**Background**
Clubs, schools and coaches want a training partner that never tires. They order from a sports catalogue and share one machine among many players. We need a table tennis robot that hangs on the end of a table and throws balls to the player.

**Goals**
- Throw 40 mm, 2.7 g balls at up to 25 m/s, with top, back or side spin in any mix.
- Deliver up to 120 balls a minute, each to a new place if wanted.
- Reach the whole far half of a 2,740 x 1,525 mm table, and serve by way of the near half.
- Launch height set by hand over at least 100 mm. The head turns back over the ball store for packing.
- Worn throwing surfaces changed by the club with hand tools.

**Constraints**
- 2,000 a year, at a works cost of 330 euros or less without the adapter.
- Table tops 9 to 25 mm thick, left unmarked.
- Ball store no larger than 270 x 270 mm in plan. Machine no heavier than 5.5 kg without net and balls.
- It carries the customer's collecting net, on two 16 mm poles 120 mm apart, and 100 balls: 20 N together.
- It withstands a hand leaning on the store's rim with 100 N, and 50 N on the head.
- Supply: a bought 24 V, 3 A adapter with a 5.5 x 2.5 mm plug. Indoor halls, 0 to 40 °C.
- The maker has machining, sheet metal, printing and assembly shops, and regular suppliers for castings, mouldings, extrusions, forgings, springs, rubber, coatings and electronics.

# The design

**Spin, speed and where to turn the ball**

Spin in any mix settles the thrower. Two wheels spin the ball about one axis only, so side spin would mean rolling the whole head. Three wheels round the ball do it by speed differences alone, at the cost of one more motor. I put one wheel below and two at 43 degrees above level. Three equal squeezes do not quite balance there (2 x sin 43° = 1.36 against 1), so the ball will ride a little low. Each gap can be set separately to correct that.

The wheels are moulded foam, 102 mm across and 24 mm wide, and leave a 35 mm circle for the 40 mm ball: 2.5 mm of squeeze each. At 6,000 rpm the rim runs at 32 m/s, which leaves room above 25 m/s for slip and for one side to run faster. A ball at 25 m/s carries 0.84 J, so two a second take only 1.7 W. A 25 W brushless motor per wheel, 0.04 N m, is there for quick speed changes. The wheel sits directly on the motor shaft and uses the motor's bearings. A belt or gear would add pieces and gain nothing.

Aiming could mean tilting the whole head, but then the ball tube needs a joint that still passes a ball, and the motor leads flex at every shot. Instead the wheels throw along a fixed line rising 41 degrees, and a small deflector turns the ball. At 2.4 to 28.9 degrees to that line, it sends balls from 41 degrees up to about 41 - 2 x 28.9 = 17 degrees down, steep enough for a serve to bounce on the near half. A few degrees steeper, the ball would meet the lower wheel or its guard.

A yoke carries the deflector and pans it by ±14 degrees. Its cheeks stand 50 mm apart and do the sideways steering. The pan axis lies behind them, so the ball meets their faces and not their rear edges.

The cost aim decides the drives: two standard hobby servos rather than geared motors with encoders. For pan, a 2 N m servo with an 8 mm arm pulls a 16 mm crank, which doubles the torque. For tilt, a faster servo, 1.5 N m and 450 degrees a second, turns an eccentric of 3.2 mm throw, which pushes a brass pin onto the deflector. I allow 80 N for a ball's blow, 16 mm from the axle. The pin stands 14 mm from it and takes 80 x 16 / 14 = 91 N, so the servo sees 91 N x 3.2 mm = 0.29 N m against 0.43 N m lasting.

**One ball at a time, from below**

A store above the wheels would feed by gravity, but it would put 100 balls and the net on top of the head. I keep the store below the table top and push a column of balls up the tube.

A rotor with five fingers carries the balls at 45 mm radius. Its pockets lie 53 mm apart, which takes a ball and a finger. Six would lie 45 mm apart and would not. A 100 rpm gear motor with a 3:1 spur pair gives 33 rpm, or 167 balls a minute. Current limiting holds a jam to 1.6 N m, which is about 35 N on the ball. Two rubber wipers hold back a second layer. Five vanes on the large gear pass an optical switch, so the controller knows where each pocket stands. A rod through a slot in the floor clears a jam.

The upper tube is 45 x 1.5 mm, so its 42 mm bore gives the ball 2 mm of play. It slides in a 49 x 1.8 mm lower tube. One star knob presses a curved shoe on it and locks both height and swivel; the bare M8 stud would dent the wall. Four rings mark heights 40 mm apart. Both tubes are aluminium, because steel would add about 0.7 kg.

**Hanging on a table without marking it**

A block on two rubber pads rests on the table's end, and two bent hooks reach under it to rubber-tipped screws. The second pad ends 70 mm ahead of the first, so that a hand on the front of the head does not tip an empty machine. The screws cover tops of 9 to 25 mm; at 9 mm, 9 mm of M6 thread is still engaged.

The worst case is 100 N on the store's rear rim, 237 mm behind the middle of the first pad. The tips press 88 mm ahead of it, so they share 270 N. The machine's own weight, the net and the balls add roughly 80 N. Each hook bends under 175 N x 130 mm = 23 N m, which gives about 230 MPa in 10 mm rod. Bright drawn C45 yields at about 500 MPa and carries that. The same hand puts 19 N m on the store's socket round the lower tube. Over 64 mm of ribs that is a couple of about 300 N, so two gussets and two ties back the socket. Slit clamps hold the store and the hook collar on the tube.

**Pieces, processes and power**

At 2,000 a year, moulding pays for the shells and for the shaped working pieces. Covers, guards and store are ABS, which softens near 90 °C and is enough for a hall at 40 °C; how warm the closed motor covers get is to be measured. Head body, motor carriers, yoke and deflector are glass-filled PA6 for stiffness. Sheet pieces are laser cut, which saves press tools. To hold the tooling cost, the three throwing units share one guard, one motor cover and one wheel set; only one carrier is mirrored.

Each carrier turns on an M5 pivot and locks through a slot. With new foam that sets the ball circle between 30 and 37 mm, so the wheels can follow as the foam wears.

One board in the base drives everything. Three motors at 25 W with the feeder and servos exceed the adapter's 72 W, so above 2.8 A the wheel drivers are held back. A 15-pin cable runs outside to the head: nine motor phases, 6 V, ground and two servo signals. Leads in the base have loops that let the cover plate come 80 mm out for plugging.

The base is built first: feeder, upper body, then the plate with its board. Lower tube and hanger follow. The head, with the upper tube clamped in it, slides in next, and its cable is plugged in last. To change an upper wheel, the lock screw comes out, the unit swings 65 degrees clear, and the wheel leaves the shaft after one set screw.

**Check against the brief**

Two changes due before release are not yet in the model: a servo to turn the head on its tube, and a thicker post on the pan crank.

- 25 m/s and mixed spin: rim speed is 32 m/s; slip is to be tested.
- 120 balls a minute: met by the feeder, at 167. A new place for each ball: met within the deflector's reach. A full pan takes 0.17 s and a full tilt stroke 180 / 450 = 0.4 s, against 0.5 s between balls. A servo like the pan's, at 330 degrees a second, would take 0.55 s, and such jumps would limit play to about 110 a minute. At equal power the faster one gives 0.58 x 330 / 450 = 0.43 N m lasting, still above 0.29.
- Whole far half: missed by the deflector alone. The ball has about 5 mm of room at each cheek, so the first 6 degrees or so of pan do little, and then its heading jumps. Lanes next to the centre line need head swivel or side spin. The corners by the net, about 30 degrees off, are missed by level shots, which turn 2 x 14 = 28 degrees at most; high ones are to be tested. So are serves. Before release a servo must turn the head on its tube by 8 degrees each way, which bridges the jump to 2 x 6 = 12 degrees and takes level shots to 28 + 8 = 36. How it does so with the height locked has to be worked out.
- Height: met, 120 mm. Head turned back: met, 180 degrees.
- Wheel change: met for the upper wheels, with hex keys, and a cross-head screwdriver to change the foam on its hub. The lower unit does not swing clear; drawing its wheel off in place is to be tested.
- Table tops of 9 to 25 mm: met. Freedom from marks is to be tested.
- Store: met, 238 x 236 mm. Mass: estimated at 4.3 to 4.8 kg, to be weighed.
- Net and 100 balls: the sockets fit the poles, and 20 N is well below the hand load. How far the net overhangs isn't known, so the bending at the sockets has to be worked out once the buyer gives its size. Filled level, the store holds only about 50 balls; the rest must heap up or lie in the net. The buyer must say whether the net can hold them.
- 100 N on the rim: hooks met by the sum above; the plastic socket and the rest block with its screws are to be tested. 50 N on the head: tipping is met by the second pad. The worst place is the front of the lower wheel's guard, 190 mm ahead of the tube's axis. The tube bears the 9.5 N m easily: under 6 MPa at a height ring, against 170 for 6063-T6. On the first pad alone an empty machine would tip forward: 50 N x 135 mm = 6.8 N m about the pad's front edge, against roughly 2.5 N m from its own weight, and it could fall on someone. About the second pad's front edge, 50 N x 65 mm = 3.3 N m meets 2.5 N m + 42 N x 70 mm = 5.4 N m, and the machine stays put. The plastic pieces, the long rest block among them, are to be tested.
- Adapter: plug met; the 72 W limit is to be tested with all wheels speeding up. 0 to 40 °C: motor heat is to be tested.
- The pan crank's post is a weak spot. It carries the servo's lasting torque, 1 N m at the crank, at about 27 MPa, but not a full stall: 3.1 N m gives about 83 MPa, and acetal yields near 65. The controller must release a blocked pan, but the stall torque comes first, so the post must also be made thicker.
- 330 euros at 2,000 a year: not costed. Shared throwing units, hobby servos and laser-cut sheet serve it.

design.py (build123d, millimetres) builds the pieces and their assembly, and ends with product, the parts list, where each made piece names the folder of its shop programs. Its other words: bodies: what moves as one, the first standing still; joins: how the copies of a body hold; joints: a tree, each at 0 in the pose drawn; after: joints that move first; holds_by: the pair that keeps a setting, or hand, or load; loops: pins that close a linkage; couples: gears, screws, belts and cables; followers: pushed along until they touch; springs: their two ends; cables: drawn only; order: each copy with the way it comes from, and how far; show: about six seconds of the product at work; stands: false if it is held, hung or bolted down; mounted: what a wall, door or bench holds; comes_out: pulls right out; carries: the load of its use; yearly: how many are made in a year; spec: the ratings, loads, sizes and flows of such a product; turn: leaves its place by turning; drives: what moves each axis; tools: tool points with their payload. Part 1 of 3:

FILE: design.py
"""Three-wheel table tennis robot that hooks on the end of a table, without its net."""
import math

from build123d import *


def sin(angle):
    return math.sin(math.radians(angle))


def cos(angle):
    return math.cos(math.radians(angle))


def tan(angle):
    return math.tan(math.radians(angle))


# General
BALL, BALL_AT = 40, -35  # ITTF ball; where the leading one waits behind the nip
BORE = 42  # the balls' way
WALL, THIN_WALL = 2.5, 2
DRAFT, FINE_DRAFT, SHUT_OFF = 1, 0.5, 3
SHEET, HEAVY_SHEET = 1.52, 1.9  # 16 and 14 gauge steel
SMALL_PILOT, SMALL_CLEAR, SMALL_BOSS = 2.4, 3.4, 6.5  # thread-forming screw 2.9
LARGE_PILOT, LARGE_CLEAR, LARGE_BOSS = 2.9, 4, 8  # thread-forming screw 3.5
M3_CLEAR, M4_CLEAR, M5_CLEAR = 3.4, 4.5, 5.5
TABLE = 300  # table top above the feet
TABLE_THICK = 25

# Telescope, on the z axis
ELEVATION = 41  # rise of the ball line
NIP_AHEAD, NIP_HIGH = 89, TABLE + 225  # where the wheels grip the ball
TUBE_D, TUBE_WALL, TUBE_BEND = 45, 1.5, 90
TUBE_END = -35  # along the ball line, from the nip
LOWER_D, LOWER_WALL = 49, 1.8
LOWER_SEAT, LOWER_TOP = 114, TABLE + 24  # lower end
RINGS, RING_W, RING_DEEP = 4, 1.6, 0.3  # height marks, one ball apart
TUBE_FOOT = LOWER_SEAT + BALL
BEND_ANGLE = 90 - ELEVATION
BEND_START = NIP_HIGH - NIP_AHEAD * tan(ELEVATION) - TUBE_BEND * tan(BEND_ANGLE / 2)
TUBE_NOSE = NIP_AHEAD / cos(ELEVATION) - TUBE_BEND * tan(BEND_ANGLE / 2) + TUBE_END
RING_Z = [LOWER_TOP + RING_W / 2 + BALL * (1 - k) for k in range(RINGS)]

# Throwing unit: x forward, y away from the ball line, z along the motor from the wheel's middle
WHEEL_D, WHEEL_W, WHEEL_GAP = 102, 24, 35
WHEEL_R = (WHEEL_D + WHEEL_GAP) / 2
UPPER_ANGLE = 43  # planes of the upper wheels, above level
HUB_D, HUB_T, HUB_SLEEVE, HUB_POST, HUB_RING, HUB_SQUEEZE = 50, 2, 14, 7, 17, 0.5
BUSH_D, BUSH_COLLAR, BUSH_HIGH, BUSH_END = 9, 17, 6.5, -13
COLLAR_Z = WHEEL_W / 2 + HUB_T
SET_SCREW_Z = COLLAR_Z + BUSH_HIGH / 2
MOTOR_D, MOTOR_L, MOTOR_BOSS, MOTOR_PITCH, MOTOR_SHAFT, MOTOR_FLAT = 36, 50, 13, 25, 5, 4.5
CARRIER_R, CARRIER_Z, CARRIER_T = 38, 21.5, 4
MOTOR_Z = CARRIER_Z + CARRIER_T
COVER_Z = MOTOR_Z + WALL
PIVOT, LOCK, PIVOT_R, TAIL_R = (-56, -18), (-42, -40), 6.5, 8
GAP_SWING, CLEAR_SWING = (-2.5, 1.2), 65  # in the slot, for a circle of 30 to 37; with the lock screw out, to change a wheel
PIVOT_HOLE, GAP_INSERT_D, GAP_INSERT_L = 5.1, 6, 5  # for an M5 screw; heat-set insert M5
FIN_HOLES = [(PIVOT, PIVOT_HOLE), (LOCK, GAP_INSERT_D)]
COVER_ROWS = [(32, COVER_Z), (24, 78), (18, 90.5)]  # radius, height
COVER_RING = (6.5, 9.5)
COVER_EARS, COVER_SCALLOP = [(side * 33, 4.5) for side in (-1, 1)], 7.4
DIMPLE_AT, DIMPLE_R, DIMPLE_DEEP = (55, 62), 50, 0.4  # oval hollow in the cover's side: its angle and height
LEAD_NOTCHES, LEAD_NOTCH_W = (-18, -162), 6
GUARD_R, GUARD_BACK, GUARD_EDGE, GUARD_EYE = 57, -17, 7, 24
GUARD_LIP, GUARD_LIP_TOP, GUARD_LIP_CORNER = 8.5, 13.5, 3.5

# Head body: x across, y above the ball line, z along it from the nip
FLANGE_Z, FLANGE_T = -65, 3.5
FLANGE_FRONT = FLANGE_Z + FLANGE_T
FLANGE_HALF = [(21, -48), (31, -7), (46, 13), (44, 30), (16, 51)]
MOUTH_Z, MOUTH_D, TUBE_SEAT = -32, 50.6, TUBE_D + 0.1
FIN_T, FIN_PAD, FIN_FRONT, FIN_REACH = 4, 1, -35, 57
CLAMP_SLIT, CLAMP_EAR, CLAMP_AT = 3, 5, (-31.5, -54)  # its screw takes 0.8 N m
BACK_DEEP, BACK_TAPER, BACK_HOLE, BACK_SLOPE = 24, 12, 48, 37
BACK_SCREWS, BACK_LOW_SCREW, BACK_WELL = [(-25, 24), (25, 24)], (-16, -28), 6.5  # two from behind, one from the front
CORD_D, CORD_X, CORD_HOLE, CORD_FLATS = 6.8, 2, 12, 10.8
SPINE_SCREWS = [(side * 6.9, 42) for side in (-1, 1)]
SERVO_WAY, SERVO_WAY_SIZE = 35.2, (14, 5)  # slot that passes the servos' plugs

# Placement unit: x across, y along the ball line from the nip, z above it
ROOF, HOOD_HALF, HOOD_BROW = 48.5, 44.3, 29.5
HOOD_FRONT, HOOD_CREASE, HOOD_REAR, HOOD_REAR_HALF = 115, 88, 60, 37
HOOD_EDGE = [(HOOD_FRONT + 1, -1), (103, -30), (69, -28), (63, -20)]  # lower edge of its sides
CAP_TOP, CAP_HALF, CAP_FRONT, CAP_DRAFT = 115, 23.2, 114.5, 2
CAP_SLOPE, CAP_TAIL = (68, -34), 57
CAP_FLANGE_HALF, CAP_FLANGE_TOP, CAP_FLANGE_REAR = 29.5, 57.5, 60
CAP_SCREW_FRONT, CAP_SCREW_REAR = 92, -44
FRAME_TOP, FRAME_HALF, FRAME_FRONT = ROOF + WALL, 20.5, 108
FRAME_RIB = [(-10, FRAME_TOP), (15, 59.5), (95, 59.5), (104, FRAME_TOP)]  # along both edges of its plate
SPINE_HALF, SPINE_LOW, SPINE_END_T, SPINE_RIB_LOW = 13, 30, 4, 26
TROUGH_HALF, TROUGH_L, TROUGH_WALL = 2.3, 8.7, 2.2  # where the pan servo's lead turns up
PAN_Y, PAN_RANGE = 54, 14  # the axis lies behind the cheeks, so that the ball meets their faces and never their edges
PIN_Y = 68
HOOD_SCREWS = [(side * 16, y) for side in (-1, 1) for y in (70, 78.5)]
BRACKET_SCREWS = [(side * 12.5, 90.5) for side in (-1, 1)]
BEARING_LOW, BEARING_HIGH, BEARING_BOSS, BEARING_SEAT = 42, 60, 15, 10
GUIDE_LOW, GUIDE_BORE, GUIDE_BOSS, GUIDE_SEAT = 33, 6, 12, 8  # of the push pin
SPINDLE_D, SPINDLE_HEAD, SPINDLE_SEAT, SPINDLE_NECK, SPINDLE_NOSE, END_PLAY = 8, 12, 8.5, 7.4, 7, 0.2
SPINDLE_JOURNAL = SPINDLE_D - 0.04
YOKE_HUB, YOKE_HUB_LOW, YOKE_HUB_TOP = 14, 33, BEARING_LOW - 1 - END_PLAY
CRANK_LOW, CRANK_T = BEARING_HIGH + 1 + END_PLAY, 4
SPINDLE_LOW, SPINDLE_TOP = YOKE_HUB_LOW - 1.4, CRANK_LOW + CRANK_T + 1
YOKE_HALF, YOKE_LOW, YOKE_TOP = 28, -30, 40
CHEEK_HALF, CHEEK_LEAD_IN, CHEEK_FLARE = 25, (58, 64, 1.6), (80, 112, 1.5)  # inner faces; from, to and depth of their rear bevel and front curve
YOKE_UPPER = [(78, YOKE_TOP), (88, 26), (109, 17)]
YOKE_LOWER = [(111, -18), (103, -29), (64, -29), (60, -22), (56.5, YOKE_TOP)]
BRIDGE_HALF = [(8, 48), (18, 49.4), (YOKE_HALF, 57), (YOKE_HALF, 78), (24, 78), (12, 60.6)]
BRIDGE_RIBS, BRIDGE_KNEE = [(49.6, 52), (58.2, 60.6)], (19, 27.5)
AXLE_Y, AXLE_Z, AXLE_D, AXLE_L, AXLE_CHAMFER = PAN_Y, 29.5, 3, 36, 0.3
AXLE_SEAT, AXLE_EYE, LUG_T, LUG_R = AXLE_D - 0.05, AXLE_D + 0.1, 3, 3.2
TILT, TILT_SWING = 14, (-11.6, 14.9)  # deflector to the ball line at the middle of the cam's stroke; steeper shots would meet the lower wheel
PLATE_LOW, PLATE_NOSE, PLATE_TAIL = -6, 60, -6  # from the axle
WING_HALF, WING_FRONT, NOSE_HALF = 22.4, 19, (13, 9)
KNUCKLE_X, KNUCKLE_T, KNUCKLE_R = 13.2, 3, 3.5
LAND_LOW, LAND_HALF, LAND_FRONT = 5.5, 5, 17.5  # the push pin's seat, square to it in mid-stroke: under and ahead of the axle
STRIP_W, STRIP_L, STRIP_T = 15, 62, 0.3
COIL_WIRE, COIL_R, COIL_TURNS, COIL_PITCH, COIL_X = 0.6, 2.05, 6, 0.7, 6.6  # return spring
COIL_LEGS, COIL_RISE, COIL_DROOP = (3.7, 5.5), 20, 12.5 - TILT  # its legs: lengths, and angles to the ball line
COIL_ANGLE = 360 * COIL_TURNS + 180 - COIL_RISE - COIL_DROOP
PIN_D, PIN_L, PIN_CROWN = GUIDE_BORE - 0.1, 57.5, 25
PIN_FOOT_D, PIN_FOOT_H, PIN_FOOT_CROWN = 10, 2.5, 16
PIN_LOW = AXLE_Z - LAND_LOW
CAM_R, CAM_THROW, CAM_T = 11, 3.2, 5
CAM_Z = PIN_LOW + PIN_L - PIN_CROWN + math.sqrt((PIN_CROWN + CAM_R) ** 2 - CAM_THROW**2)
PIN_TRAVEL = [CAM_Z - CAM_R - PIN_LOW - PIN_L + side * CAM_THROW for side in (-1, 1)]
# Standard hobby servo, 40 x 20, holes 49.5 x 10, 25-tooth spline
SERVO_L, SERVO_W, SERVO_EARS, SERVO_EAR_T, SERVO_UP, SERVO_DOWN, SERVO_AXIS = 40.4, 20, 54.5, 2.5, 10, 26.7, 10.1
SERVO_SPLINE, SERVO_TEETH, SERVO_COLLAR, SERVO_TIP = 5.9, 25, 11.6, 15.4
SERVO_MID = SERVO_AXIS - SERVO_L / 2
SERVO_HOLES = [(SERVO_MID + along * 49.5 / 2, across * 5) for along in (-1, 1) for across in (-1, 1)]
HORN_LOW = SERVO_COLLAR + 0.5
SERVO_LEAD_T = 1.3  # flat lead of three cores
PAN_SERVO_Y, PAN_SERVO_Z = 24, 60
PAN_SERVO_SCREWS = [(x, math.copysign(5.4, y)) for x, y in SERVO_HOLES]  # at the outer side of the ears' holes, which centres the servo
ARM_R, CRANK_R, LINK_W, LINK_PIN, LINK_EYE = 8, 16, 6, 2.5, 2.55
LINK_Z = PAN_SERVO_Z + HORN_LOW + CAM_T
LINK_LEAN = math.degrees(math.asin((CRANK_R - ARM_R) / (PAN_Y - PAN_SERVO_Y)))  # arm and crank stand square to the link
LINK_L = (PAN_Y - PAN_SERVO_Y) * cos(LINK_LEAN)
BRACKET_Y = PIN_Y + GUIDE_BORE / 2 + 0.6 + SERVO_COLLAR
BRACKET_W, BRACKET_FOOT, BRACKET_LIP, BRACKET_BEND, SERVO_PLAY = 35, 20, 14.5, 1.5, 0.6
SERVO_PLUG, SERVO_PLUG_AT = (4, 22, 10), (6.2, -32, 38.5)  # three-way plug and socket in the spine

# Rest block and hooks: z from the table top
TABLE_EDGE, PAD_T, PAD_L, PAD_CORNER = -34, 1.5, 20.5, 3
PAD_STEP = 70  # from the first pad to the second, which keeps a hand on the head from tipping the machine forward
REST_HALF, REST_FRONT, REST_SHOULDER, REST_BACK_R = 42, -126, -35, 29
REST_TOP, REST_FACE = 23, 16
REST_SCREWS = [(side * 13, -28.5) for side in (-1, 1)]
COLLAR_L, COLLAR_BORE, COLLAR_R, COLLAR_HALF, COLLAR_CORNER = 38, LOWER_D + 0.3, 30, 34, 2
COLLAR_BOSS, COLLAR_BOSS_HALF = 40, 19.5  # for the knob
EAR_X, EAR_Y, EAR_FRONT, EAR_SLIT = 38.5, 9, -13, 2  # of the slit clamps on the lower tube
EAR_SCREW_X, EAR_SCREW_PITCH, EAR_TAP_END = 33.5, 18, -12.5  # their screws take 2 N m
KNOB_Z = PAD_T - COLLAR_L / 2
SHOE_W, SHOE_H, SHOE_T, SHOE_BACK, SHOE_PLAY = 30, 24, 8, 27.6, 0.6  # spreads the knob's push over the upper tube
WINDOW_Y, WINDOW_H = SHOE_BACK - SHOE_T - SHOE_PLAY, SHOE_H + 0.4  # for the shoe, in the lower tube
HOOK_AT, HOOK_D, HOOK_BEND, HOOK_SLOPE = (26, -26), 10, 20, 18
HOOK_TOP, HOOK_KNEE, HOOK_REACH, HOOK_SPREAD = 15, -56, 130, 200
HOOK_SPIGOT, HOOK_SHOULDER, HOOK_PLAY, M8_PITCH = 8, PAD_T - 6, 0.2, 1.25  # the nut draws the shoulder against a step in the collar
WAVE_HIGH = 0.7  # what is left of the wave washer's 1.6
HOOK_SWINGS = [(-124, 84), (-84, 39)]  # from the spread position
TIP_D, TIP_L, TIP_PAD, TIP_STUD, TIP_STUD_L, TIP_RELIEF = 14, 12, 3, 6, 26, 2  # for tables of 9 to 25
HOOK_END = -TABLE_THICK - TIP_PAD - TIP_L - 1
HOOK_ANGLE = math.degrees(math.asin((HOOK_SPREAD / 2 - HOOK_AT[0]) / HOOK_REACH))
HOOK_RUN = (HOOK_REACH - 2 * HOOK_BEND) / cos(HOOK_SLOPE)
HOOK_RISE = HOOK_END - HOOK_KNEE + HOOK_RUN * sin(HOOK_SLOPE)

# Base and feeder
BASE_W, BASE_FRONT, BASE_REAR, BASE_CORNER = 228, -36, 190, 14  # at the deck
FOOT_H, DECK, RIM, RIM_LIP, HOPPER_DRAFT = 3.5, 110, 180, 3, 1.5
FLOOR, TRACK_R, ELBOW_R = 45, 45, 44  # of the well; of the balls' centres
ROTOR_Y, WELL_R, CHANNEL_HALF = 110, 66.5, 21.5
FEED_ANGLE = math.degrees(math.asin(TRACK_R / ROTOR_Y))  # the channel, from the y axis
FEED_RUN = ROTOR_Y * cos(FEED_ANGLE)
FUNNEL_SLOPE, FUNNEL_LOW, ROOF_SECTOR, ROOF_EYE = 12, DECK + 5, (120, 300), 27
WIPER_T, WIPER_BLADE, WIPER_NECK, WIPER_BARB, WIPER_HEAD, WIPER_IN = 3, (29, 64), (34, 58), 1.2, 4, 5  # rubber; from and to which radius; behind the roof's edge
KEEL_X, KEEL_LOW, RAIL_GAP = 8, FLOOR + BALL + 1, 4
SOCKET_D, SOCKET_RIBS, BASE_CLAMP_T = 55.4, 6, 12.7
GUSSET_END, GUSSET_LOW = 92, DECK - 10
NET_SOCKETS, NET_POLE = [(side * 60, 172) for side in (-1, 1)], 16  # for the two poles of the net's frame
BASE_SCREWS = [(side * x, y) for side in (-1, 1) for x, y in ((44, -20), (92, 150))]
PLATE_SCREWS = [(side * 98, y) for side in (-1, 1) for y in (-20, 174)]
FEET = [(side * x, y) for side in (-1, 1) for x, y in ((64, -25), (80, 156))]
CLEARING_SLOT = (-3, 3, 31, 47, 2.9)  # a rod through it pushes jammed balls up; along the channel
POD_HALF, POD_TOP, DSUB_AT, DSUB_PITCH = (26, 13), 174, (79, -17.5), 33.3  # D-sub 15, shell size A
SHROUD_TOP = 216  # keeps the right hook off the plug
DSUB_FLANGE, DSUB_POST, DSUB_STUD, PLUG_SHOULDER, PLUG_H = 0.8, 6, 8, 12, 46  # with screw locks M3
CABLE_WAY_D = 16
POWER_AT, JACK_AT = (2, 60), (22, 60)  # y and z in the right wall
SIDE_HOLES = [(POWER_AT, 12.2), (JACK_AT, 6.2)]
FINGERS, FINGER_R, FINGER_T, FINGER_Z, DRUM_R, DRUM_TOP = 5, 63, 3.5, FLOOR + 17, 23, 100
PEG_RING, PEG_D, PEG_H = 13, 6.7, 8
STIR_D, STIR_WIRE, STIR_L = 8, 0.8, 48
FEED_BOSS, FEED_PILOT, FEED_SEAT, FEED_BOSS_LOW, FEED_BOSS_TOP = 18, 16, 12, 26, 74
FEED_PRESS, FEED_PLAY = 0.08, 0.7  # of the bushes in their seats; of the shaft along its axis
SUPPORT_TOP = 28
SUPPORT_SCREWS = [(56 * cos(a), ROTOR_Y + 56 * sin(a)) for a in (-80, -10)] + [(30 * cos(135), ROTOR_Y + 30 * sin(135))]
MODULE, PINION_TEETH, GEAR_TEETH, GEAR_W, GEAR_LOW, BACKLASH = 1.5, 28, 84, 8, 10, 0.6
PINION_HUB = (6.5, GEAR_LOW + GEAR_W)  # as long as the motor's flat; the cover plate under it keeps it in mesh
GEAR_CENTRES, MOTOR_ANGLE = MODULE * (PINION_TEETH + GEAR_TEETH) / 2, -45
PINION_AT = (GEAR_CENTRES * cos(MOTOR_ANGLE), ROTOR_Y + GEAR_CENTRES * sin(MOTOR_ANGLE))
GEARBOX_OFFSET, GEARBOX_RING = 7, 31
VANE_R, VANE_T, VANE_L, VANE_TOP = 42, 1.6, 8, 25  # one on the gear for each finger
SWITCH_L, SWITCH_W, SWITCH_H, SWITCH_FLANGE, SWITCH_FORK, SWITCH_GAP, SWITCH_PITCH = 24.5, 6.3, 10.8, 3.1, 11.9, 3.1, 19  # slotted optical switch
SHAFT_D, SHAFT_FLAT, SHAFT_FLAT_L, SHAFT_LOW, SHAFT_TOP, SHAFT_TAP = 8, 7, 10.5, GEAR_LOW + WALL, DRUM_TOP - WALL, 10
BOARD_L, BOARD_W, BOARD_T, BOARD_Y, BOARD_Z = 168, 56, 1.6, -3, FOOT_H + 8
CLINCH_D = 4.2  # shank of M3 clinch standoffs and nuts
BOARD_PLUGS = {"supply": (77, 4), "head": (28, -22), "feeder": (42, 22), "jack": (64, 22), "index": (14, 22), "brake": (-17, 22)}
BOARD_HOLES = [(x, y) for x in (-79, 0, 79) for y in (-23, 23)]
RESISTOR_AT, RESISTOR_SIZE, RESISTOR_FLANGE = (-88, 62), (14, 27.3, 14.8), 2  # 25 W in an aluminium case
RESISTOR_HOLES = [(side * 19.8 / 2, side * 18.3 / 2) for side in (-1, 1)]

# Frames of the head
HEAD = Pos(0, -NIP_AHEAD, NIP_HIGH) * Rot(90 - ELEVATION, 0, 0)
PLACEMENT = Pos(0, -NIP_AHEAD, NIP_HIGH) * Rot(-ELEVATION, 0, 0) * Rot(0, 0, 180)
FEED = Rot(0, 0, FEED_ANGLE)  # y along the channel
THROW_PLANES = [  # lower, left and right unit in the head body; the right one is the mirror of the left
    Plane((0, -WHEEL_R, 0), (0, 0, 1), (1, 0, 0)),
    *[Plane((side * WHEEL_R * cos(UPPER_ANGLE), WHEEL_R * sin(UPPER_ANGLE), 0), (0, 0, -side), (side * sin(UPPER_ANGLE), -cos(UPPER_ANGLE), 0)) for side in (-1, 1)],
]
HANDS = [1, 1, -1]
THROW_SEATS = [plane.location * Rot(0, hand * FINE_DRAFT, 0) for plane, hand in zip(THROW_PLANES, HANDS)]  # each lies on its fin's drafted face
UP, DOWN = (Align.CENTER, Align.CENTER, Align.MIN), (Align.CENTER, Align.CENTER, Align.MAX)
ADD, CUT, KEEP = Mode.ADD, Mode.SUBTRACT, Mode.INTERSECT


def both_sides(half):
    return [*half, *[(-x, y) for x, y in reversed(half)]]


def outline(points, radius=0, inset=0):
    """A closed outline through the points, moved in by inset, with round corners."""
    if sum(a[0] * b[1] - a[1] * b[0] for a, b in zip(points, [*points[1:], points[0]])) < 0:
        points = points[::-1]
    with BuildSketch() as sketch:
        Polygon(*points, align=None)
        if inset:
            offset(amount=-inset, kind=Kind.INTERSECTION)
        if radius:
            fillet(sketch.vertices(), radius)
    return sketch.sketch


def oblong(x0, x1, y0, y1, radius=0, inset=0):
    return outline([(x0, y0), (x1, y0), (x1, y1), (x0, y1)], radius, inset)


def rise(sketch, root, tip, draft=DRAFT, mode=ADD, at=Location()):
    """Extrudes a plan from the height root to the height tip, narrowing by the draft."""
    face = sketch.face()
    face = face if (face.normal_at().Z > 0) == (tip > root) else -face
    add(at * Pos(0, 0, root) * extrude(face, abs(tip - root), taper=draft, mode=Mode.PRIVATE), mode=mode)


def across(sketch, half, mode=ADD, at=Location()):
    """Extrudes a side view (y, z) to both sides."""
    extrude(at * (Plane.YZ * sketch), half, both=True, mode=mode)


def turned(points, mode=ADD, at=Location()):
    """Revolves a half section (radius, z), or a sketch of one, about z."""
    sketch = outline(points) if isinstance(points, list) else points
    add(at * revolve(Plane.XZ * sketch, Axis.Z, mode=Mode.PRIVATE), mode=mode)


def pins(places, d, root, tip, draft=0, mode=ADD, at=Location()):
    """Round bosses or holes along z, d across at their tip and wider toward the root by the draft."""
    high = abs(tip - root)
    for x, y in places:
        with Locations(at * Pos(x, y, root) * Rot(0 if tip > root else 180, 0, 0)):
            if draft:
                Cone(d / 2 + high * tan(draft), d / 2, high, align=UP, mode=mode)
            else:
                Cylinder(d / 2, high, align=UP, mode=mode)


def holes(places, d, start, end, draft=0, at=Location()):
    pins(places, d, start, end, draft, CUT, at)


def pilots(places, d, start, end):
    """Cored holes for thread-forming screws, d across 5 deep."""
    holes(places, d - 2 * (abs(end - start) - 5) * tan(FINE_DRAFT), start, end, FINE_DRAFT)


def lead_in(places, d, z, way, size=0.4, at=Location()):
    """Chamfers the mouths at z of holes that run the way 1 (up) or -1 (down)."""
    pins(places, d - 0.2, z, z + way * (size + 0.1), 45, CUT, at)


def d_shape(d, over_flat):
    with BuildSketch() as sketch:
        Circle(d / 2)
        with Locations((0, over_flat - d / 2)):
            Rectangle(d, d, align=(Align.CENTER, Align.MIN), mode=CUT)
    return sketch.sketch


def hull(*circles):
    """The outline round circles (x, y, radius) that are listed anticlockwise."""
    ends = []
    for (x0, y0, r0), (x1, y1, r1) in zip(circles, [*circles[1:], circles[0]]):
        normal = math.degrees(math.atan2(y1 - y0, x1 - x0) - math.acos((r0 - r1) / math.hypot(x1 - x0, y1 - y0)))
        ends += [(x0 + r0 * cos(normal), y0 + r0 * sin(normal)), (x1 + r1 * cos(normal), y1 + r1 * sin(normal))]
    with BuildSketch() as sketch:
        Polygon(*ends, align=None)
        for x, y, r in circles:
            with Locations((x, y)):
                Circle(r)
    return sketch.sketch


def ring_of(radius, count, start=0):
    return [(radius * cos(start + 360 * k / count), radius * sin(start + 360 * k / count)) for k in range(count)]


CENTRE = [(0, 0)]


# Throwing units
def make_foam_wheel():
    with BuildPart() as wheel:
        Cylinder(WHEEL_D / 2, WHEEL_W)
        holes(CENTRE, HUB_SLEEVE - 0.9, WHEEL_W / 2, -WHEEL_W / 2, FINE_DRAFT)
        holes(ring_of(HUB_RING, 3), HUB_POST - 0.65, WHEEL_W / 2, -WHEEL_W / 2, FINE_DRAFT)
    return wheel.part


def make_wheel_hub():
    face, end = WHEEL_W / 2, HUB_SQUEEZE - WHEEL_W / 2
    with BuildPart() as hub:
        pins(CENTRE, HUB_D, face, COLLAR_Z, DRAFT)
        pins(CENTRE, HUB_SLEEVE - 0.4, face, end, FINE_DRAFT)
        pins(ring_of(HUB_RING, 3), HUB_POST - 0.4, face, end, FINE_DRAFT)
        pilots(ring_of(HUB_RING, 3), SMALL_PILOT, end, end + 12)
        holes(ring_of(HUB_RING, 3), 3.2, COLLAR_Z, end + 14, FINE_DRAFT)
        holes(CENTRE, BUSH_D, end, COLLAR_Z)  # moulded round the knurled bush
    return hub.part


def make_clamp_disc():
    with BuildPart() as disc:
        pins(CENTRE, HUB_D, 0, WALL, DRAFT)
        holes(CENTRE, BUSH_D + 0.3, 0, WALL)
        holes(ring_of(HUB_RING, 3), SMALL_CLEAR, 0, WALL)
    return disc.part


def make_hub_bush():
    top, r, collar = COLLAR_Z + BUSH_HIGH, BUSH_D / 2, BUSH_COLLAR / 2
    with BuildPart() as bush:
        turned([(0, BUSH_END), (r - 0.4, BUSH_END), (r, BUSH_END + 0.4), (r, COLLAR_Z), (collar, COLLAR_Z), (collar, top), (0, top)])  # knurled under the collar
        holes(CENTRE, MOTOR_SHAFT, BUSH_END, top)
        lead_in(CENTRE, MOTOR_SHAFT, top, -1, 0.3)
        holes(CENTRE, 4, 0, collar, at=Pos(0, 0, SET_SCREW_Z) * Rot(-90, 0, 0))  # M4
    return bush.part


def make_motor_carrier():
    arm = math.dist(PIVOT, LOCK)
    heading = math.degrees(math.atan2(LOCK[1] - PIVOT[1], LOCK[0] - PIVOT[0]))
    with BuildPart() as carrier:
        pins(CENTRE, 2 * CARRIER_R, CARRIER_Z, MOTOR_Z, DRAFT)
        rise(hull((0, -15, 21), (*PIVOT, PIVOT_R), (*LOCK, TAIL_R)), CARRIER_Z, MOTOR_Z)
        with BuildPart() as rim:  # the cover's seat beside the guard
            turned([(COVER_ROWS[0][0] - 2.5, MOTOR_Z), (CARRIER_R - 0.3, MOTOR_Z), (CARRIER_R - 0.4, COVER_Z), (CARRIER_R - 2.4, COVER_Z), (CARRIER_R - 2.5, MOTOR_Z + 0.3),
                    (COVER_ROWS[0][0] + 0.1, MOTOR_Z + 0.3), (COVER_ROWS[0][0], COVER_Z), (COVER_ROWS[0][0] - 2.4, COVER_Z)])
            rise(oblong(-50, 50, -50, -0.3), MOTOR_Z, COVER_Z, mode=KEEP)
            for angle in LEAD_NOTCHES:
                rise(oblong(20, 50, -LEAD_NOTCH_W / 2, LEAD_NOTCH_W / 2), COVER_Z, MOTOR_Z, mode=CUT, at=Rot(0, 0, angle))
        pins(COVER_EARS, SMALL_BOSS, CARRIER_Z, CARRIER_Z - 5, DRAFT)
        pilots(COVER_EARS, SMALL_PILOT, MOTOR_Z, CARRIER_Z - 5)
        holes(CENTRE, MOTOR_BOSS + 0.2, CARRIER_Z, MOTOR_Z)
        lead_in(CENTRE, MOTOR_BOSS + 0.2, MOTOR_Z, -1)
        holes(ring_of(MOTOR_PITCH / 2, 2), M3_CLEAR, CARRIER_Z, MOTOR_Z)
        holes([PIVOT], PIVOT_HOLE + 0.1, CARRIER_Z, MOTOR_Z)
        with BuildSketch(Plane.XY.offset(CARRIER_Z)):  # slot that sets the wheel gap
            with Locations(Pos(*PIVOT) * Rot(0, 0, heading - sum(GAP_SWING) / 2) * Pos(arm, 0)):
                SlotOverall(5 + arm * sin(GAP_SWING[1] - GAP_SWING[0]), M5_CLEAR, rotation=90)
        extrude(amount=CARRIER_T, mode=CUT)
    return carrier.part


def make_mirrored_carrier():
    with BuildPart() as carrier:
        add(make_motor_carrier())
        mirror(about=Plane.YZ, mode=Mode.REPLACE)
    return carrier.part


def guard_drum(inset=0):
    """The guard as a whole drum; with an inset, the room inside it."""
    r, top = GUARD_R - inset, COVER_Z - inset
    with BuildSketch() as section:
        Polygon((0, GUARD_BACK), (r + (top - GUARD_BACK) * tan(DRAFT), GUARD_BACK), (r, top), (0, top), align=None)
        fillet(section.vertices().group_by(Axis.Y)[-1].sort_by(Axis.X)[-1], GUARD_EDGE - inset)
    with BuildPart() as drum:
        turned(section.sketch)
    return drum.part


def guard_lip():
    """The edge of the band's lips (y, z), from its top to the open edge."""
    foot = -GUARD_LIP - (GUARD_LIP_TOP - GUARD_BACK - GUARD_LIP_CORNER) * tan(SHUT_OFF)
    return [(-GUARD_LIP, GUARD_LIP_TOP), (foot, GUARD_BACK + GUARD_LIP_CORNER), (foot + GUARD_LIP_CORNER, GUARD_BACK)]


def guard_half():
    """What the guard keeps of the drum: one half, and the band's two lips."""
    with BuildPart() as half:
        across(outline([*guard_lip(), (70, GUARD_BACK), (70, COVER_Z), (0, COVER_Z), (-0.75, GUARD_LIP_TOP)]), 70)
    return half.part


def make_wheel_guard():
    with BuildPart() as guard:
        add(guard_drum())
        add(guard_drum(WALL), mode=CUT)
        add(guard_half(), mode=KEEP)
        holes(CENTRE, 2 * GUARD_EYE, COVER_Z, MOTOR_Z, DRAFT)
        holes(COVER_EARS, SMALL_CLEAR, MOTOR_Z, COVER_Z)
    return guard.part


def cover_cone(inset=0):
    """The motor cover as a solid; with an inset, the room inside it."""
    (r0, z0), (r1, z1), (r2, z2) = COVER_ROWS
    with BuildSketch() as section:
        Polygon((0, z0), (r0 - inset, z0), (r1 - inset, z1 - inset / 4), (r2 - inset * 0.65, z2 - inset), (0, z2 - inset), align=None)
        fillet(section.vertices().group_by(Axis.Y)[-1].sort_by(Axis.X)[-1], 2 - inset / 2)
    with BuildPart() as cone:
        turned(section.sketch)
        if inset:
            holes(COVER_EARS, COVER_SCALLOP + 2 * THIN_WALL, z2, z0, DRAFT)  # thicker behind the screw heads
            for angle in LEAD_NOTCHES:
                rise(oblong(26, 36, -LEAD_NOTCH_W / 2, LEAD_NOTCH_W / 2), z0, z0 + 3, 3, at=Rot(0, 0, angle))
    return cone.part


def make_motor_cover():
    (r0, z0), (r1, z1), (_, end) = COVER_ROWS
    (angle, height), lean = DIMPLE_AT, math.degrees(math.atan2(r0 - r1, z1 - z0))
    with BuildPart() as cover:
        add(cover_cone())
        pins(COVER_EARS, 8, COVER_Z, COVER_Z + WALL, DRAFT)
        add(cover_cone(THIN_WALL), mode=CUT)
        holes(COVER_EARS, COVER_SCALLOP, end, COVER_Z + WALL, DRAFT)
        with Locations(Rot(0, 0, angle) * Pos(r0 - (height - z0) * tan(lean), 0, height) * Rot(0, -lean, 0) * Pos(DIMPLE_R - DIMPLE_DEEP, 0, 0)):
            Sphere(DIMPLE_R, mode=CUT)
        holes(COVER_EARS, SMALL_CLEAR, COVER_Z, COVER_Z + WALL)
        turned([(COVER_RING[0], end), (COVER_RING[0] + 0.5, end - 0.5), (COVER_RING[1] - 0.5, end - 0.5), (COVER_RING[1], end)], CUT)
    return cover.part


# Head body
def fin_frames():
    """For each fin: x across it from the ball line, y out along the wheel's plane, z along the ball line; and the sign of x on the carrier's side."""
    frames = [Plane((0, 0, 0), plane.y_dir.cross(Vector(0, 0, 1)), (0, 0, 1)) for plane in THROW_PLANES]
    return [(frame.location, round(frame.x_dir.dot(plane.z_dir))) for frame, plane in zip(frames, THROW_PLANES)]


def tube_seat(machined=True):
    """The room for the upper tube in the head body: cored with draft, then bored."""
    with BuildPart() as seat:
        if machined:
            pins(CENTRE, TUBE_SEAT, FLANGE_Z, TUBE_END)
        else:
            pins(CENTRE, TUBE_D - 0.7, FLANGE_Z, TUBE_END, FINE_DRAFT)
        pins(CENTRE, TUBE_D - 0.5, FLANGE_Z, FLANGE_Z + 1.1, 45)
    return seat.part


def servo_way():
    with BuildSketch() as slot:
        with Locations((0, SERVO_WAY)):
            RectangleRounded(*SERVO_WAY_SIZE, 1.5)
    return slot.sketch


def make_head_body(machined=True):
    face, slope = CARRIER_Z - FIN_FRONT * tan(FINE_DRAFT), (FIN_FRONT - FLANGE_Z) * tan(FINE_DRAFT)
    inner = face - FIN_T
    ear = CLAMP_SLIT / 2 + CLAMP_EAR
    with BuildPart() as body:
        rise(outline(both_sides(FLANGE_HALF)), FLANGE_Z, FLANGE_FRONT)
        pins(CENTRE, MOUTH_D, FLANGE_Z, MOUTH_Z, DRAFT)
        for frame, side in fin_frames():
            with BuildPart() as fin:
                with BuildSketch(Plane.XZ):
                    Polygon(*[(side * x, z) for x, z in ((inner - slope, FLANGE_Z), (face + slope, FLANGE_Z), (face, FIN_FRONT), (inner, FIN_FRONT))][::side], align=None)
                extrude(amount=70, both=True)
                across(outline([(12, FLANGE_Z), (FIN_REACH + 1, FLANGE_Z), (FIN_REACH, FIN_FRONT - 15), (FIN_REACH - 11, FIN_FRONT), (12, FIN_FRONT)]), 30, KEEP)
                lock = WHEEL_R + LOCK[1]
                rise(oblong(side * (inner - FIN_PAD - 0.1), side * (inner + 1), lock - 4.5, lock + 5.5), FLANGE_Z, FIN_FRONT - 1, FINE_DRAFT)  # pad round the insert
                add(frame * fin.part, mode=Mode.REPLACE)
        rise(oblong(-ear - 0.15, ear + 0.15, CLAMP_AT[0] - 6, -20), FLANGE_Z, CLAMP_AT[1] + 7, FINE_DRAFT)
        rise(oblong(ear - 1, ear + 2.6, CLAMP_AT[0] - 6, CLAMP_AT[0] - 3.55), FLANGE_Z, CLAMP_AT[1] + 4, FINE_DRAFT)  # holds the clamp's nut
        rise(oblong(-2, 2, 20, SPINE_LOW), FLANGE_Z, FIN_FRONT, FINE_DRAFT)  # ledge under the spine
        add(tube_seat(machined), mode=CUT)
        holes(CENTRE, BORE, MOUTH_Z, TUBE_END, DRAFT)
        rise(oblong(-CLAMP_SLIT / 2, CLAMP_SLIT / 2, -55, -15), MOUTH_Z, FLANGE_Z, FINE_DRAFT, CUT)
        holes(SPINE_SCREWS, M4_CLEAR, FLANGE_Z, FLANGE_FRONT)
        pins(BACK_SCREWS, SMALL_BOSS - 0.5, FLANGE_FRONT, FLANGE_Z + 14, FINE_DRAFT)
        pilots(BACK_SCREWS, SMALL_PILOT, FLANGE_Z, FLANGE_Z + 12)
        holes([BACK_LOW_SCREW], SMALL_CLEAR, FLANGE_Z, FLANGE_FRONT)
        rise(servo_way(), FLANGE_FRONT, FLANGE_Z, FINE_DRAFT, CUT)
        if machined:
            holes(CENTRE, M4_CLEAR, -ear - 1, ear + 1, at=Pos(0, *CLAMP_AT) * Rot(0, 90, 0))
            for seat, hand in zip(THROW_SEATS, HANDS):
                for (x, y), d in FIN_HOLES:
                    holes([(hand * x, y)], d, inner - FIN_PAD - 1, CARRIER_Z + 1, at=seat)
    return body.part


def back_shell(inset=0):
    """The head's rear cover as a solid; with an inset, the room inside it."""
    with BuildPart() as shell:
        rise(outline(both_sides(FLANGE_HALF), 0, inset), FLANGE_Z, FLANGE_Z - BACK_DEEP + inset, BACK_TAPER)
        for low, high, turn in ((FLANGE_HALF[0][1], FLANGE_HALF[-1][1], 0), (-FLANGE_HALF[2][0] - 1, FLANGE_HALF[2][0] + 1, 90)):  # steeper facets
            rows = [(5, 5 * tan(BACK_SLOPE)), (-30, -30 * tan(BACK_SLOPE))]
            across(outline([*[(low - out, FLANGE_Z + z) for z, out in rows], *[(high + out, FLANGE_Z + z) for z, out in rows[::-1]]], 0, inset), 60, KEEP, Rot(0, 0, turn))
    return shell.part


CORD_SEAT = Plane((CORD_X, FLANGE_HALF[0][1] + 13 * tan(BACK_SLOPE), FLANGE_Z - 13), (1, 0, 0), (0, -cos(BACK_SLOPE), -sin(BACK_SLOPE))).location


def cord_hole():
    with BuildSketch() as sketch:
        Circle(CORD_HOLE / 2)
        Rectangle(CORD_HOLE, CORD_FLATS, mode=KEEP)
    return sketch.sketch


def lead_exits():
    """Where each motor's lead leaves the rear cover: y outward."""
    return [Pos(25, -31) * Rot(0, 0, -104), *[Pos(side * 45, 20) * Rot(0, 0, -side * 83) for side in (-1, 1)]]


def back_room():
    with BuildPart() as room:
        add(back_shell(THIN_WALL))
        for place in lead_exits():
            rise(oblong(-2.2, 2.2, -5, 4), FLANGE_Z, FLANGE_Z - 4, 3, at=place)
        holes(BACK_SCREWS, BACK_WELL + 2 * THIN_WALL, FLANGE_Z - BACK_DEEP, FLANGE_Z, FINE_DRAFT)
    return room.part


def make_rear_cover():
    floor = FLANGE_Z - BACK_DEEP
    with BuildPart() as cover:
        add(back_shell())
        add(back_room(), mode=CUT)
        with BuildPart():
            pins([BACK_LOW_SCREW], SMALL_BOSS - 0.5, floor, FLANGE_Z, FINE_DRAFT)
            add(back_shell(1), mode=KEEP)
        pilots([BACK_LOW_SCREW], SMALL_PILOT, FLANGE_Z, FLANGE_Z - 11)
        holes(BACK_SCREWS, BACK_WELL, floor, FLANGE_Z - WALL, FINE_DRAFT)
        holes(BACK_SCREWS, SMALL_CLEAR, FLANGE_Z - WALL, FLANGE_Z)
        holes([(0, -0.5)], BACK_HOLE, floor, floor + THIN_WALL)
        rise(cord_hole(), 0, -THIN_WALL, 0, CUT, CORD_SEAT)
    return cover.part


# Placement unit
def hood_block(inset=0):
    """The hood before its sides are trimmed; with an inset, the room inside it."""
    low = min(z for _, z in HOOD_EDGE)
    rear = HOOD_REAR - 12
    plan = both_sides([(HOOD_REAR_HALF - 12 * (HOOD_HALF - HOOD_REAR_HALF) / (HOOD_CREASE - HOOD_REAR), rear), (HOOD_HALF, HOOD_CREASE), (HOOD_HALF, HOOD_FRONT + 0.5)])
    with BuildPart() as block:
        rise(outline(plan, 0, inset), low - 1, ROOF - inset, FINE_DRAFT)
    return block.part


def hood_window():
    """The open front, under the brow."""
    with BuildPart() as window:
        rise(oblong(WALL - HOOD_HALF, HOOD_HALF - WALL, HOOD_FRONT - 10, HOOD_FRONT + 10), min(z for _, z in HOOD_EDGE) - 1, HOOD_BROW, FINE_DRAFT)
    return window.part


def hood_side():
    """The sides' view, run across the hood."""
    with BuildPart() as side:
        across(outline([(HOOD_FRONT + 1, ROOF), *HOOD_EDGE, (HOOD_REAR, ROOF)]), 50)
    return side.part


def make_hood():
    with BuildPart() as hood:
        add(hood_block())
        add(hood_block(WALL), mode=CUT)
        add(hood_side(), mode=KEEP)
        add(hood_window(), mode=CUT)
        rise(hull((0, PIN_Y, GUIDE_BOSS / 2 + 0.8), (0, PAN_Y, BEARING_BOSS / 2 + 0.8)), ROOF - WALL, ROOF, 0, CUT)
        holes(HOOD_SCREWS + BRACKET_SCREWS, SMALL_CLEAR, ROOF - WALL, ROOF)
    return hood.part


def cap_body(inset=0):
    """The servo cover as a solid; with an inset, the room inside it."""
    side = outline([(CAP_FRONT + 9, ROOF - 9), (CAP_FRONT + 9, CAP_TOP), (CAP_SLOPE[0], CAP_TOP), (CAP_SLOPE[1], CAP_TAIL), (FLANGE_FRONT - 9, CAP_TAIL), (FLANGE_FRONT - 9, ROOF - 9)], 0, inset)
    skirt = both_sides([(CAP_HALF - 1.5, CAP_FLANGE_REAR), (CAP_FLANGE_HALF, HOOD_CREASE - 4), (CAP_FLANGE_HALF, CAP_FRONT)])
    with BuildPart() as body:
        rise(oblong(-CAP_HALF, CAP_HALF, FLANGE_FRONT + 0.3 - 2 * inset, CAP_FRONT, 0, inset), ROOF, CAP_TOP + 1, CAP_DRAFT)
        across(side, 40, KEEP)
        fillet([e for e in body.edges() if e.center().Z > ROOF + 1 and e.center().Y > FLANGE_FRONT + 5], 3.5 - inset)
        with BuildPart() as flange:
            rise(outline(skirt, 0, inset), ROOF, CAP_FLANGE_TOP - inset, CAP_DRAFT)
            fillet([e for e in flange.edges().group_by(Axis.Z)[-1] if abs(e.center().X) > 1], 5 - inset)
    return body.part


def make_servo_cover():
    with BuildPart() as cover:
        add(cap_body())
        add(cap_body(THIN_WALL), mode=CUT)
        holes([(0, CAP_SCREW_FRONT)], M3_CLEAR, CAP_TOP - THIN_WALL, CAP_TOP)
        holes([(0, CAP_SCREW_REAR)], SMALL_CLEAR, CAP_TAIL - THIN_WALL, CAP_TAIL)
    return cover.part


PAN_SERVO = Pos(0, PAN_SERVO_Y, PAN_SERVO_Z) * Rot(0, 0, 90)
TILT_SERVO = Plane((0, BRACKET_Y, CAM_Z), (0, 0, 1), (0, -1, 0)).location
PAN_SERVO_POSTS = [(y, PAN_SERVO_Y + x) for x, y in PAN_SERVO_SCREWS]
SPINE_POCKET = PAN_SERVO_Y + SERVO_AXIS + 0.4  # its front end
TROUGH_END = PAN_SERVO_Y + SERVO_AXIS + TROUGH_L
SEATS = [(PAN_Y, BEARING_LOW, BEARING_SEAT), (PIN_Y, GUIDE_LOW, GUIDE_SEAT)]  # of the bushes: y, lower end, diameter
SPINE_END = Pos(0, FLANGE_FRONT, 0) * Rot(90, 0, 0)  # x across, y above the ball line, z rearward


def make_placement_frame(reamed=True):
    floor, half, front = SPINE_LOW + WALL, SPINE_HALF - WALL, SPINE_POCKET + WALL
    with BuildPart() as frame:
        rise(oblong(-FRAME_HALF, FRAME_HALF, FLANGE_FRONT - 5, FRAME_FRONT, 3), ROOF, FRAME_TOP)
        rise(oblong(-SPINE_HALF, SPINE_HALF, FLANGE_FRONT - 5, front + 0.3, 3), ROOF, SPINE_LOW)
        fillet(frame.edges().group_by(Axis.Z)[0], 2)
        rise(oblong(-TROUGH_HALF - WALL, TROUGH_HALF + WALL, SPINE_POCKET - 5, TROUGH_END + TROUGH_WALL, 2), ROOF, SPINE_LOW, FINE_DRAFT)
        rise(oblong(-1.5, 1.5, FIN_FRONT + 2, SPINE_POCKET), SPINE_LOW, SPINE_RIB_LOW)
        split(bisect_by=Plane.XZ.offset(-FLANGE_FRONT), keep=Keep.BOTTOM)
        with BuildPart():  # the spine's walls run on under the plate as far as the hood
            for side in (-1, 1):
                rise(oblong(side * (half - 0.2), side * (SPINE_HALF - 0.1), front - 5, HOOD_REAR - 0.5), ROOF, SPINE_LOW)
            across(outline([(front - 6, ROOF), (front - 6, floor), (front, floor), (TROUGH_END + 1, BEARING_LOW), (HOOD_REAR, BEARING_LOW), (HOOD_REAR, ROOF)]), FRAME_HALF, KEEP)
        with BuildPart():  # ribs on its edges
            for side in (-1, 1):
                rise(oblong(side * (FRAME_HALF - WALL), side * FRAME_HALF, FLANGE_FRONT, FRAME_FRONT), ROOF, BEARING_HIGH)
            across(outline(FRAME_RIB), FRAME_HALF, KEEP)
        rise(oblong(-half - 0.15, half + 0.15, FLANGE_FRONT + SPINE_END_T - 0.1, SPINE_POCKET + 0.15), FRAME_TOP, floor, FINE_DRAFT, CUT)
        pins(PAN_SERVO_POSTS[:2], SMALL_BOSS - 0.5, floor, PAN_SERVO_Z, FINE_DRAFT)
        pins(PAN_SERVO_POSTS[2:], SMALL_BOSS, FRAME_TOP, PAN_SERVO_Z, FINE_DRAFT)
        rise(oblong(-TROUGH_HALF - 0.1, TROUGH_HALF + 0.1, SPINE_POCKET - 1, TROUGH_END + 0.1), PAN_SERVO_Z, floor, FINE_DRAFT, CUT)
        pins([(0, CAP_SCREW_REAR)], SMALL_BOSS, floor, CAP_TAIL - THIN_WALL, FINE_DRAFT)
        pins(HOOD_SCREWS, SMALL_BOSS, FRAME_TOP, BEARING_HIGH - 4, DRAFT)
        rise(oblong(-2.5, 2.5, TROUGH_END + 1, PIN_Y), ROOF, BEARING_LOW + 0.5)  # ties the bosses to each other and to the spine
        rise(oblong(-2.5, 2.5, PAN_Y, PIN_Y), FRAME_TOP, BEARING_HIGH - 0.5)
        for (y, low, seat), boss in zip(SEATS, (BEARING_BOSS, GUIDE_BOSS)):
            for end in (low, BEARING_HIGH):
                pins([(0, y)], boss, ROOF, end, DRAFT)
                holes([(0, y)], seat if reamed else seat - 1.4, end, ROOF, 0 if reamed else DRAFT)
        holes(HOOD_SCREWS, SMALL_PILOT, ROOF, BEARING_HIGH - 4)
        holes(BRACKET_SCREWS, M3_CLEAR, ROOF, FRAME_TOP)
        pilots(PAN_SERVO_POSTS, SMALL_PILOT, PAN_SERVO_Z, FRAME_TOP)
        holes(PAN_SERVO_POSTS[:2], 3, SPINE_LOW, FRAME_TOP - 2, FINE_DRAFT)
        pilots([(0, CAP_SCREW_REAR)], SMALL_PILOT, CAP_TAIL - THIN_WALL, CAP_TAIL - 11)
        holes([(0, CAP_SCREW_REAR)], 3, SPINE_LOW, CAP_TAIL - 13, FINE_DRAFT)
        holes(SPINE_SCREWS, M4_CLEAR, 0, -SPINE_END_T - 0.2, at=SPINE_END)
        rise(servo_way(), 0, -SPINE_END_T - 0.2, FINE_DRAFT, CUT, SPINE_END)
    return frame.part


def make_servo_bracket():
    top, foot, lip, t = CAP_TOP - THIN_WALL, BRACKET_Y + BRACKET_FOOT, BRACKET_Y + BRACKET_LIP, HEAVY_SHEET
    with BuildPart() as bracket:
        across(oblong(BRACKET_Y, foot + 9, FRAME_TOP, top, BRACKET_BEND + t), BRACKET_W / 2)
        across(oblong(BRACKET_Y + t, foot + 20, FRAME_TOP + t, top - t, BRACKET_BEND), BRACKET_W, CUT)
        across(outline([(0, 0), (foot, 0), (foot, CAM_Z), (lip, CAM_Z), (lip, 2 * top), (0, 2 * top)]), BRACKET_W, KEEP)
        with Locations(TILT_SERVO * Pos(SERVO_MID, 0, 0)):
            Box(SERVO_L + SERVO_PLAY, SERVO_W + SERVO_PLAY, 4 * t, mode=CUT)
        holes(SERVO_HOLES, M3_CLEAR, 0, -t, at=TILT_SERVO)
        holes(BRACKET_SCREWS, CLINCH_D, FRAME_TOP, FRAME_TOP + t)
        holes([(0, CAP_SCREW_FRONT)], CLINCH_D, top, top - t)
    return bracket.part


def yoke_room():
    """Between the cheeks: bevelled where the ball comes in, and curving out where it leaves."""
    (rear, bevel, lead), (curve, front, flare) = CHEEK_LEAD_IN, CHEEK_FLARE
    with BuildSketch() as plan:
        with BuildLine():
            Polyline((0, 30), (CHEEK_HALF + lead, 30), (CHEEK_HALF + lead, rear), (CHEEK_HALF, bevel), (CHEEK_HALF, curve))
            TangentArc((CHEEK_HALF, curve), (CHEEK_HALF + flare, front), tangent=(0, 1))
            Polyline((CHEEK_HALF + flare, front), (CHEEK_HALF + flare, front + 9), (0, front + 9))
            mirror(about=Plane.YZ)
        make_face()
    with BuildPart() as room:
        rise(plan.sketch, YOKE_LOW, YOKE_TOP, FINE_DRAFT)
    return room.part


def yoke_side():
    """The cheeks' side view, run across the yoke."""
    with BuildPart() as side:
        across(outline([*YOKE_UPPER, *YOKE_LOWER]), 40)
    return side.part

def make_yoke(drilled=True):
    under, lug, (rear_rib, front_rib), (knee, knee_low) = YOKE_TOP - WALL, AXLE_L / 2, BRIDGE_RIBS, BRIDGE_KNEE
    with BuildPart() as yoke:
        add(yoke_side())
        add(yoke_room(), mode=CUT)
        rise(outline(both_sides(BRIDGE_HALF)), under, YOKE_TOP, 0)
        rise(oblong(-YOKE_HALF, YOKE_HALF, 30, 130), YOKE_LOW, YOKE_TOP, FINE_DRAFT, KEEP)
        rise(oblong(-lug, lug, *rear_rib), under, YOKE_HUB_LOW)
        with BuildPart():  # front rib, with a knee to each cheek
            rise(oblong(0.9 - YOKE_HALF, YOKE_HALF - 0.9, *front_rib), under, knee_low)
            across(outline(both_sides([(YOKE_HALF, knee_low - 1), (knee, YOKE_HUB_LOW)])), 130, CUT, Rot(0, 0, 90))
        for side in (-1, 1):
            with BuildPart():  # lug for the axle
                across(hull((AXLE_Y, AXLE_Z, LUG_R), (AXLE_Y, AXLE_Z + 20, 10)), lug)
                rise(oblong(side * (lug - LUG_T - 0.15), side * lug, rear_rib[0], front_rib[1]), under, AXLE_Z - 5, mode=KEEP)
        pins([(0, PAN_Y)], YOKE_HUB - 0.4, under, YOKE_HUB_LOW, DRAFT)
        pins([(0, PAN_Y)], YOKE_HUB, under, YOKE_HUB_TOP)
        holes([(0, PAN_Y)], SPINDLE_SEAT - 0.08, YOKE_HUB_LOW, YOKE_HUB_TOP)
        if drilled:
            holes(CENTRE, AXLE_SEAT, -lug - 1, lug + 1, at=Pos(0, AXLE_Y, AXLE_Z) * Rot(0, 90, 0))
    return yoke.part


def make_deflector(drilled=True):
    """Its origin lies on the axle."""
    top, (root, nose) = PLATE_LOW + WALL, NOSE_HALF
    with BuildPart() as plate:
        rise(outline(both_sides([(10, PLATE_TAIL), (WING_HALF, PLATE_TAIL + 3), (WING_HALF, WING_FRONT), (root, WING_FRONT), (nose, PLATE_NOSE)]), 1), PLATE_LOW, top)
        rise(outline(both_sides([(root, WING_FRONT - 12), (root - 0.2, WING_FRONT), (nose - 0.2, PLATE_NOSE - 0.2)]), 1), top, top + 3)  # stiff rim round the nose
        rise(outline(both_sides([(root - 2, WING_FRONT - 14), (root - 2.2, WING_FRONT), (nose - 2.2, PLATE_NOSE - 2.2)])), top + 3, top, mode=CUT)
        with BuildPart():  # land for the push pin
            rise(oblong(-LAND_HALF, LAND_HALF, 0, LAND_FRONT + 5), top - 0.5, 0)
            across(oblong(0, LAND_FRONT, -LAND_LOW - 9, -LAND_LOW), LAND_HALF, KEEP, Rot(TILT, 0, 0))
        for x in (-KNUCKLE_X, KNUCKLE_X):
            with BuildPart():
                across(hull((0, 0, KNUCKLE_R), (0, -20, KNUCKLE_R + 0.6)), KNUCKLE_T, at=Pos(x, 0, 0))
                rise(oblong(x - KNUCKLE_T / 2, x + KNUCKLE_T / 2 - 0.1, -10, 10), top - 0.5, 5, FINE_DRAFT, KEEP)
        if drilled:
            holes(CENTRE, AXLE_EYE, -40, 40, at=Rot(0, 90, 0))
    return plate.part


def make_axle():
    """Knurled at its upper end, which goes into the yoke last."""
    with BuildPart() as axle:
        pins(CENTRE, AXLE_D, 0, AXLE_L)
        chamfer(axle.edges().filter_by(GeomType.CIRCLE), AXLE_CHAMFER)
    return axle.part


def make_wear_strip():
    with BuildPart() as strip:
        with BuildSketch():
            RectangleRounded(STRIP_W, STRIP_L, 1)
        extrude(amount=STRIP_T)
    return strip.part


def coil_ends():
    """The return spring in the placement unit: tip and root of the leg on the yoke, root and tip of the leg on the deflector's tail."""
    far = COIL_X + COIL_PITCH * COIL_ANGLE / 360
    first = Vector(far, AXLE_Y + COIL_R * sin(COIL_RISE), AXLE_Z + COIL_R * cos(COIL_RISE))
    last = Vector(COIL_X, AXLE_Y + COIL_R * sin(COIL_DROOP), AXLE_Z - COIL_R * cos(COIL_DROOP))
    return first + Vector(0, -cos(COIL_RISE), sin(COIL_RISE)) * COIL_LEGS[0], first, last, last - Vector(0, cos(COIL_DROOP), sin(COIL_DROOP)) * COIL_LEGS[1]


def make_return_spring():
    tip, first, last, tail = coil_ends()
    with BuildPart() as spring:
        turned(oblong(COIL_R - COIL_WIRE / 2, COIL_R + COIL_WIRE / 2, last.X - COIL_WIRE / 2, first.X + COIL_WIRE / 2, COIL_WIRE / 2 - 0.02), at=Pos(0, AXLE_Y, AXLE_Z) * Rot(0, 90, 0))
        for root, end in ((first, tip), (last, tail)):
            pins(CENTRE, COIL_WIRE - 0.04, 0, (end - root).length, at=Plane(root, z_dir=end - root).location)
    return spring.part


def make_spindle():
    head, seat, journal, neck, nose = [d / 2 for d in (SPINDLE_HEAD, SPINDLE_SEAT, SPINDLE_JOURNAL, SPINDLE_NECK, SPINDLE_NOSE)]  # seat and neck are knurled
    with BuildPart() as spindle:
        turned([(0, SPINDLE_LOW), (head, SPINDLE_LOW), (head, YOKE_HUB_LOW), (seat, YOKE_HUB_LOW), (seat, YOKE_HUB_TOP - 0.6), (journal, YOKE_HUB_TOP - 0.2),
                (journal, CRANK_LOW), (neck, CRANK_LOW), (neck, CRANK_LOW + CRANK_T), (nose, SPINDLE_TOP), (0, SPINDLE_TOP)])
    return spindle.part


def crown_height(d, radius):
    return radius - math.sqrt(radius**2 - d**2 / 4)


def make_push_pin():
    foot, shank = PIN_FOOT_D / 2, PIN_D / 2
    sole, shoulder = crown_height(PIN_FOOT_D, PIN_FOOT_CROWN), PIN_L - crown_height(PIN_D, PIN_CROWN)
    with BuildPart() as pin:
        with BuildSketch(Plane.XZ):
            with BuildLine():
                TangentArc((0, 0), (foot, sole), tangent=(1, 0))
                Polyline((foot, sole), (foot, PIN_FOOT_H), (shank, PIN_FOOT_H), (shank, shoulder))
                TangentArc((0, PIN_L), (shank, shoulder), tangent=(1, 0))
                Line((0, PIN_L), (0, 0))
            make_face()
        revolve(axis=Axis.Z)
    return pin.part


def spline(play=0):
    tips, roots = ring_of(SERVO_SPLINE / 2 + play, SERVO_TEETH), ring_of(SERVO_SPLINE / 2 - 0.25 + play, SERVO_TEETH, 180 / SERVO_TEETH)
    return outline([corner for pair in zip(tips, roots) for corner in pair])


def spline_seat():
    """Grips a servo's spline, and takes its centre screw."""
    rise(spline(0.03), HORN_LOW, SERVO_TIP, 0, CUT)
    holes(CENTRE, 3.2, SERVO_TIP, HORN_LOW + CAM_T)


def make_tilt_cam():
    with BuildPart() as cam:
        pins([(CAM_THROW, 0)], 2 * CAM_R, HORN_LOW, HORN_LOW + CAM_T)
        holes([(CAM_THROW + 5.1, 0)], 7, HORN_LOW, HORN_LOW + CAM_T - THIN_WALL, DRAFT)
        for side in (-1, 1):
            holes([(CAM_THROW - 0.4, side * 6.6)], 4, HORN_LOW, HORN_LOW + CAM_T - THIN_WALL, DRAFT)
        spline_seat()
    return cam.part


def make_servo_arm():
    top = HORN_LOW + CAM_T
    with BuildPart() as arm:
        rise(hull((0, 0, 4.8), (0, -ARM_R, 3.2)), top, HORN_LOW)
        holes([(0, -ARM_R)], LINK_PIN, HORN_LOW, top)
        spline_seat()
    return arm.part


def make_pan_crank():
    with BuildPart() as crank:
        rise(hull((0, 0, 7), (CRANK_R, 0, 3.4)), CRANK_LOW, CRANK_LOW + CRANK_T)
        pins([(CRANK_R, 0)], 6.4, CRANK_LOW + CRANK_T, LINK_Z, DRAFT)
        holes(CENTRE, SPINDLE_NECK - 0.1, CRANK_LOW, CRANK_LOW + CRANK_T)
        holes([(CRANK_R, 0)], LINK_PIN, LINK_Z - 6, LINK_Z)
        holes([(CRANK_R, 0)], 3, CRANK_LOW, LINK_Z - 7.5, DRAFT)
    return crank.part


def make_pan_link(drilled=True):
    with BuildPart() as link:
        with BuildSketch():
            SlotCenterToCenter(LINK_L, LINK_W)
        extrude(amount=SHEET)
        if drilled:
            holes(ring_of(LINK_L / 2, 2), LINK_EYE, 0, SHEET)
    return link.part
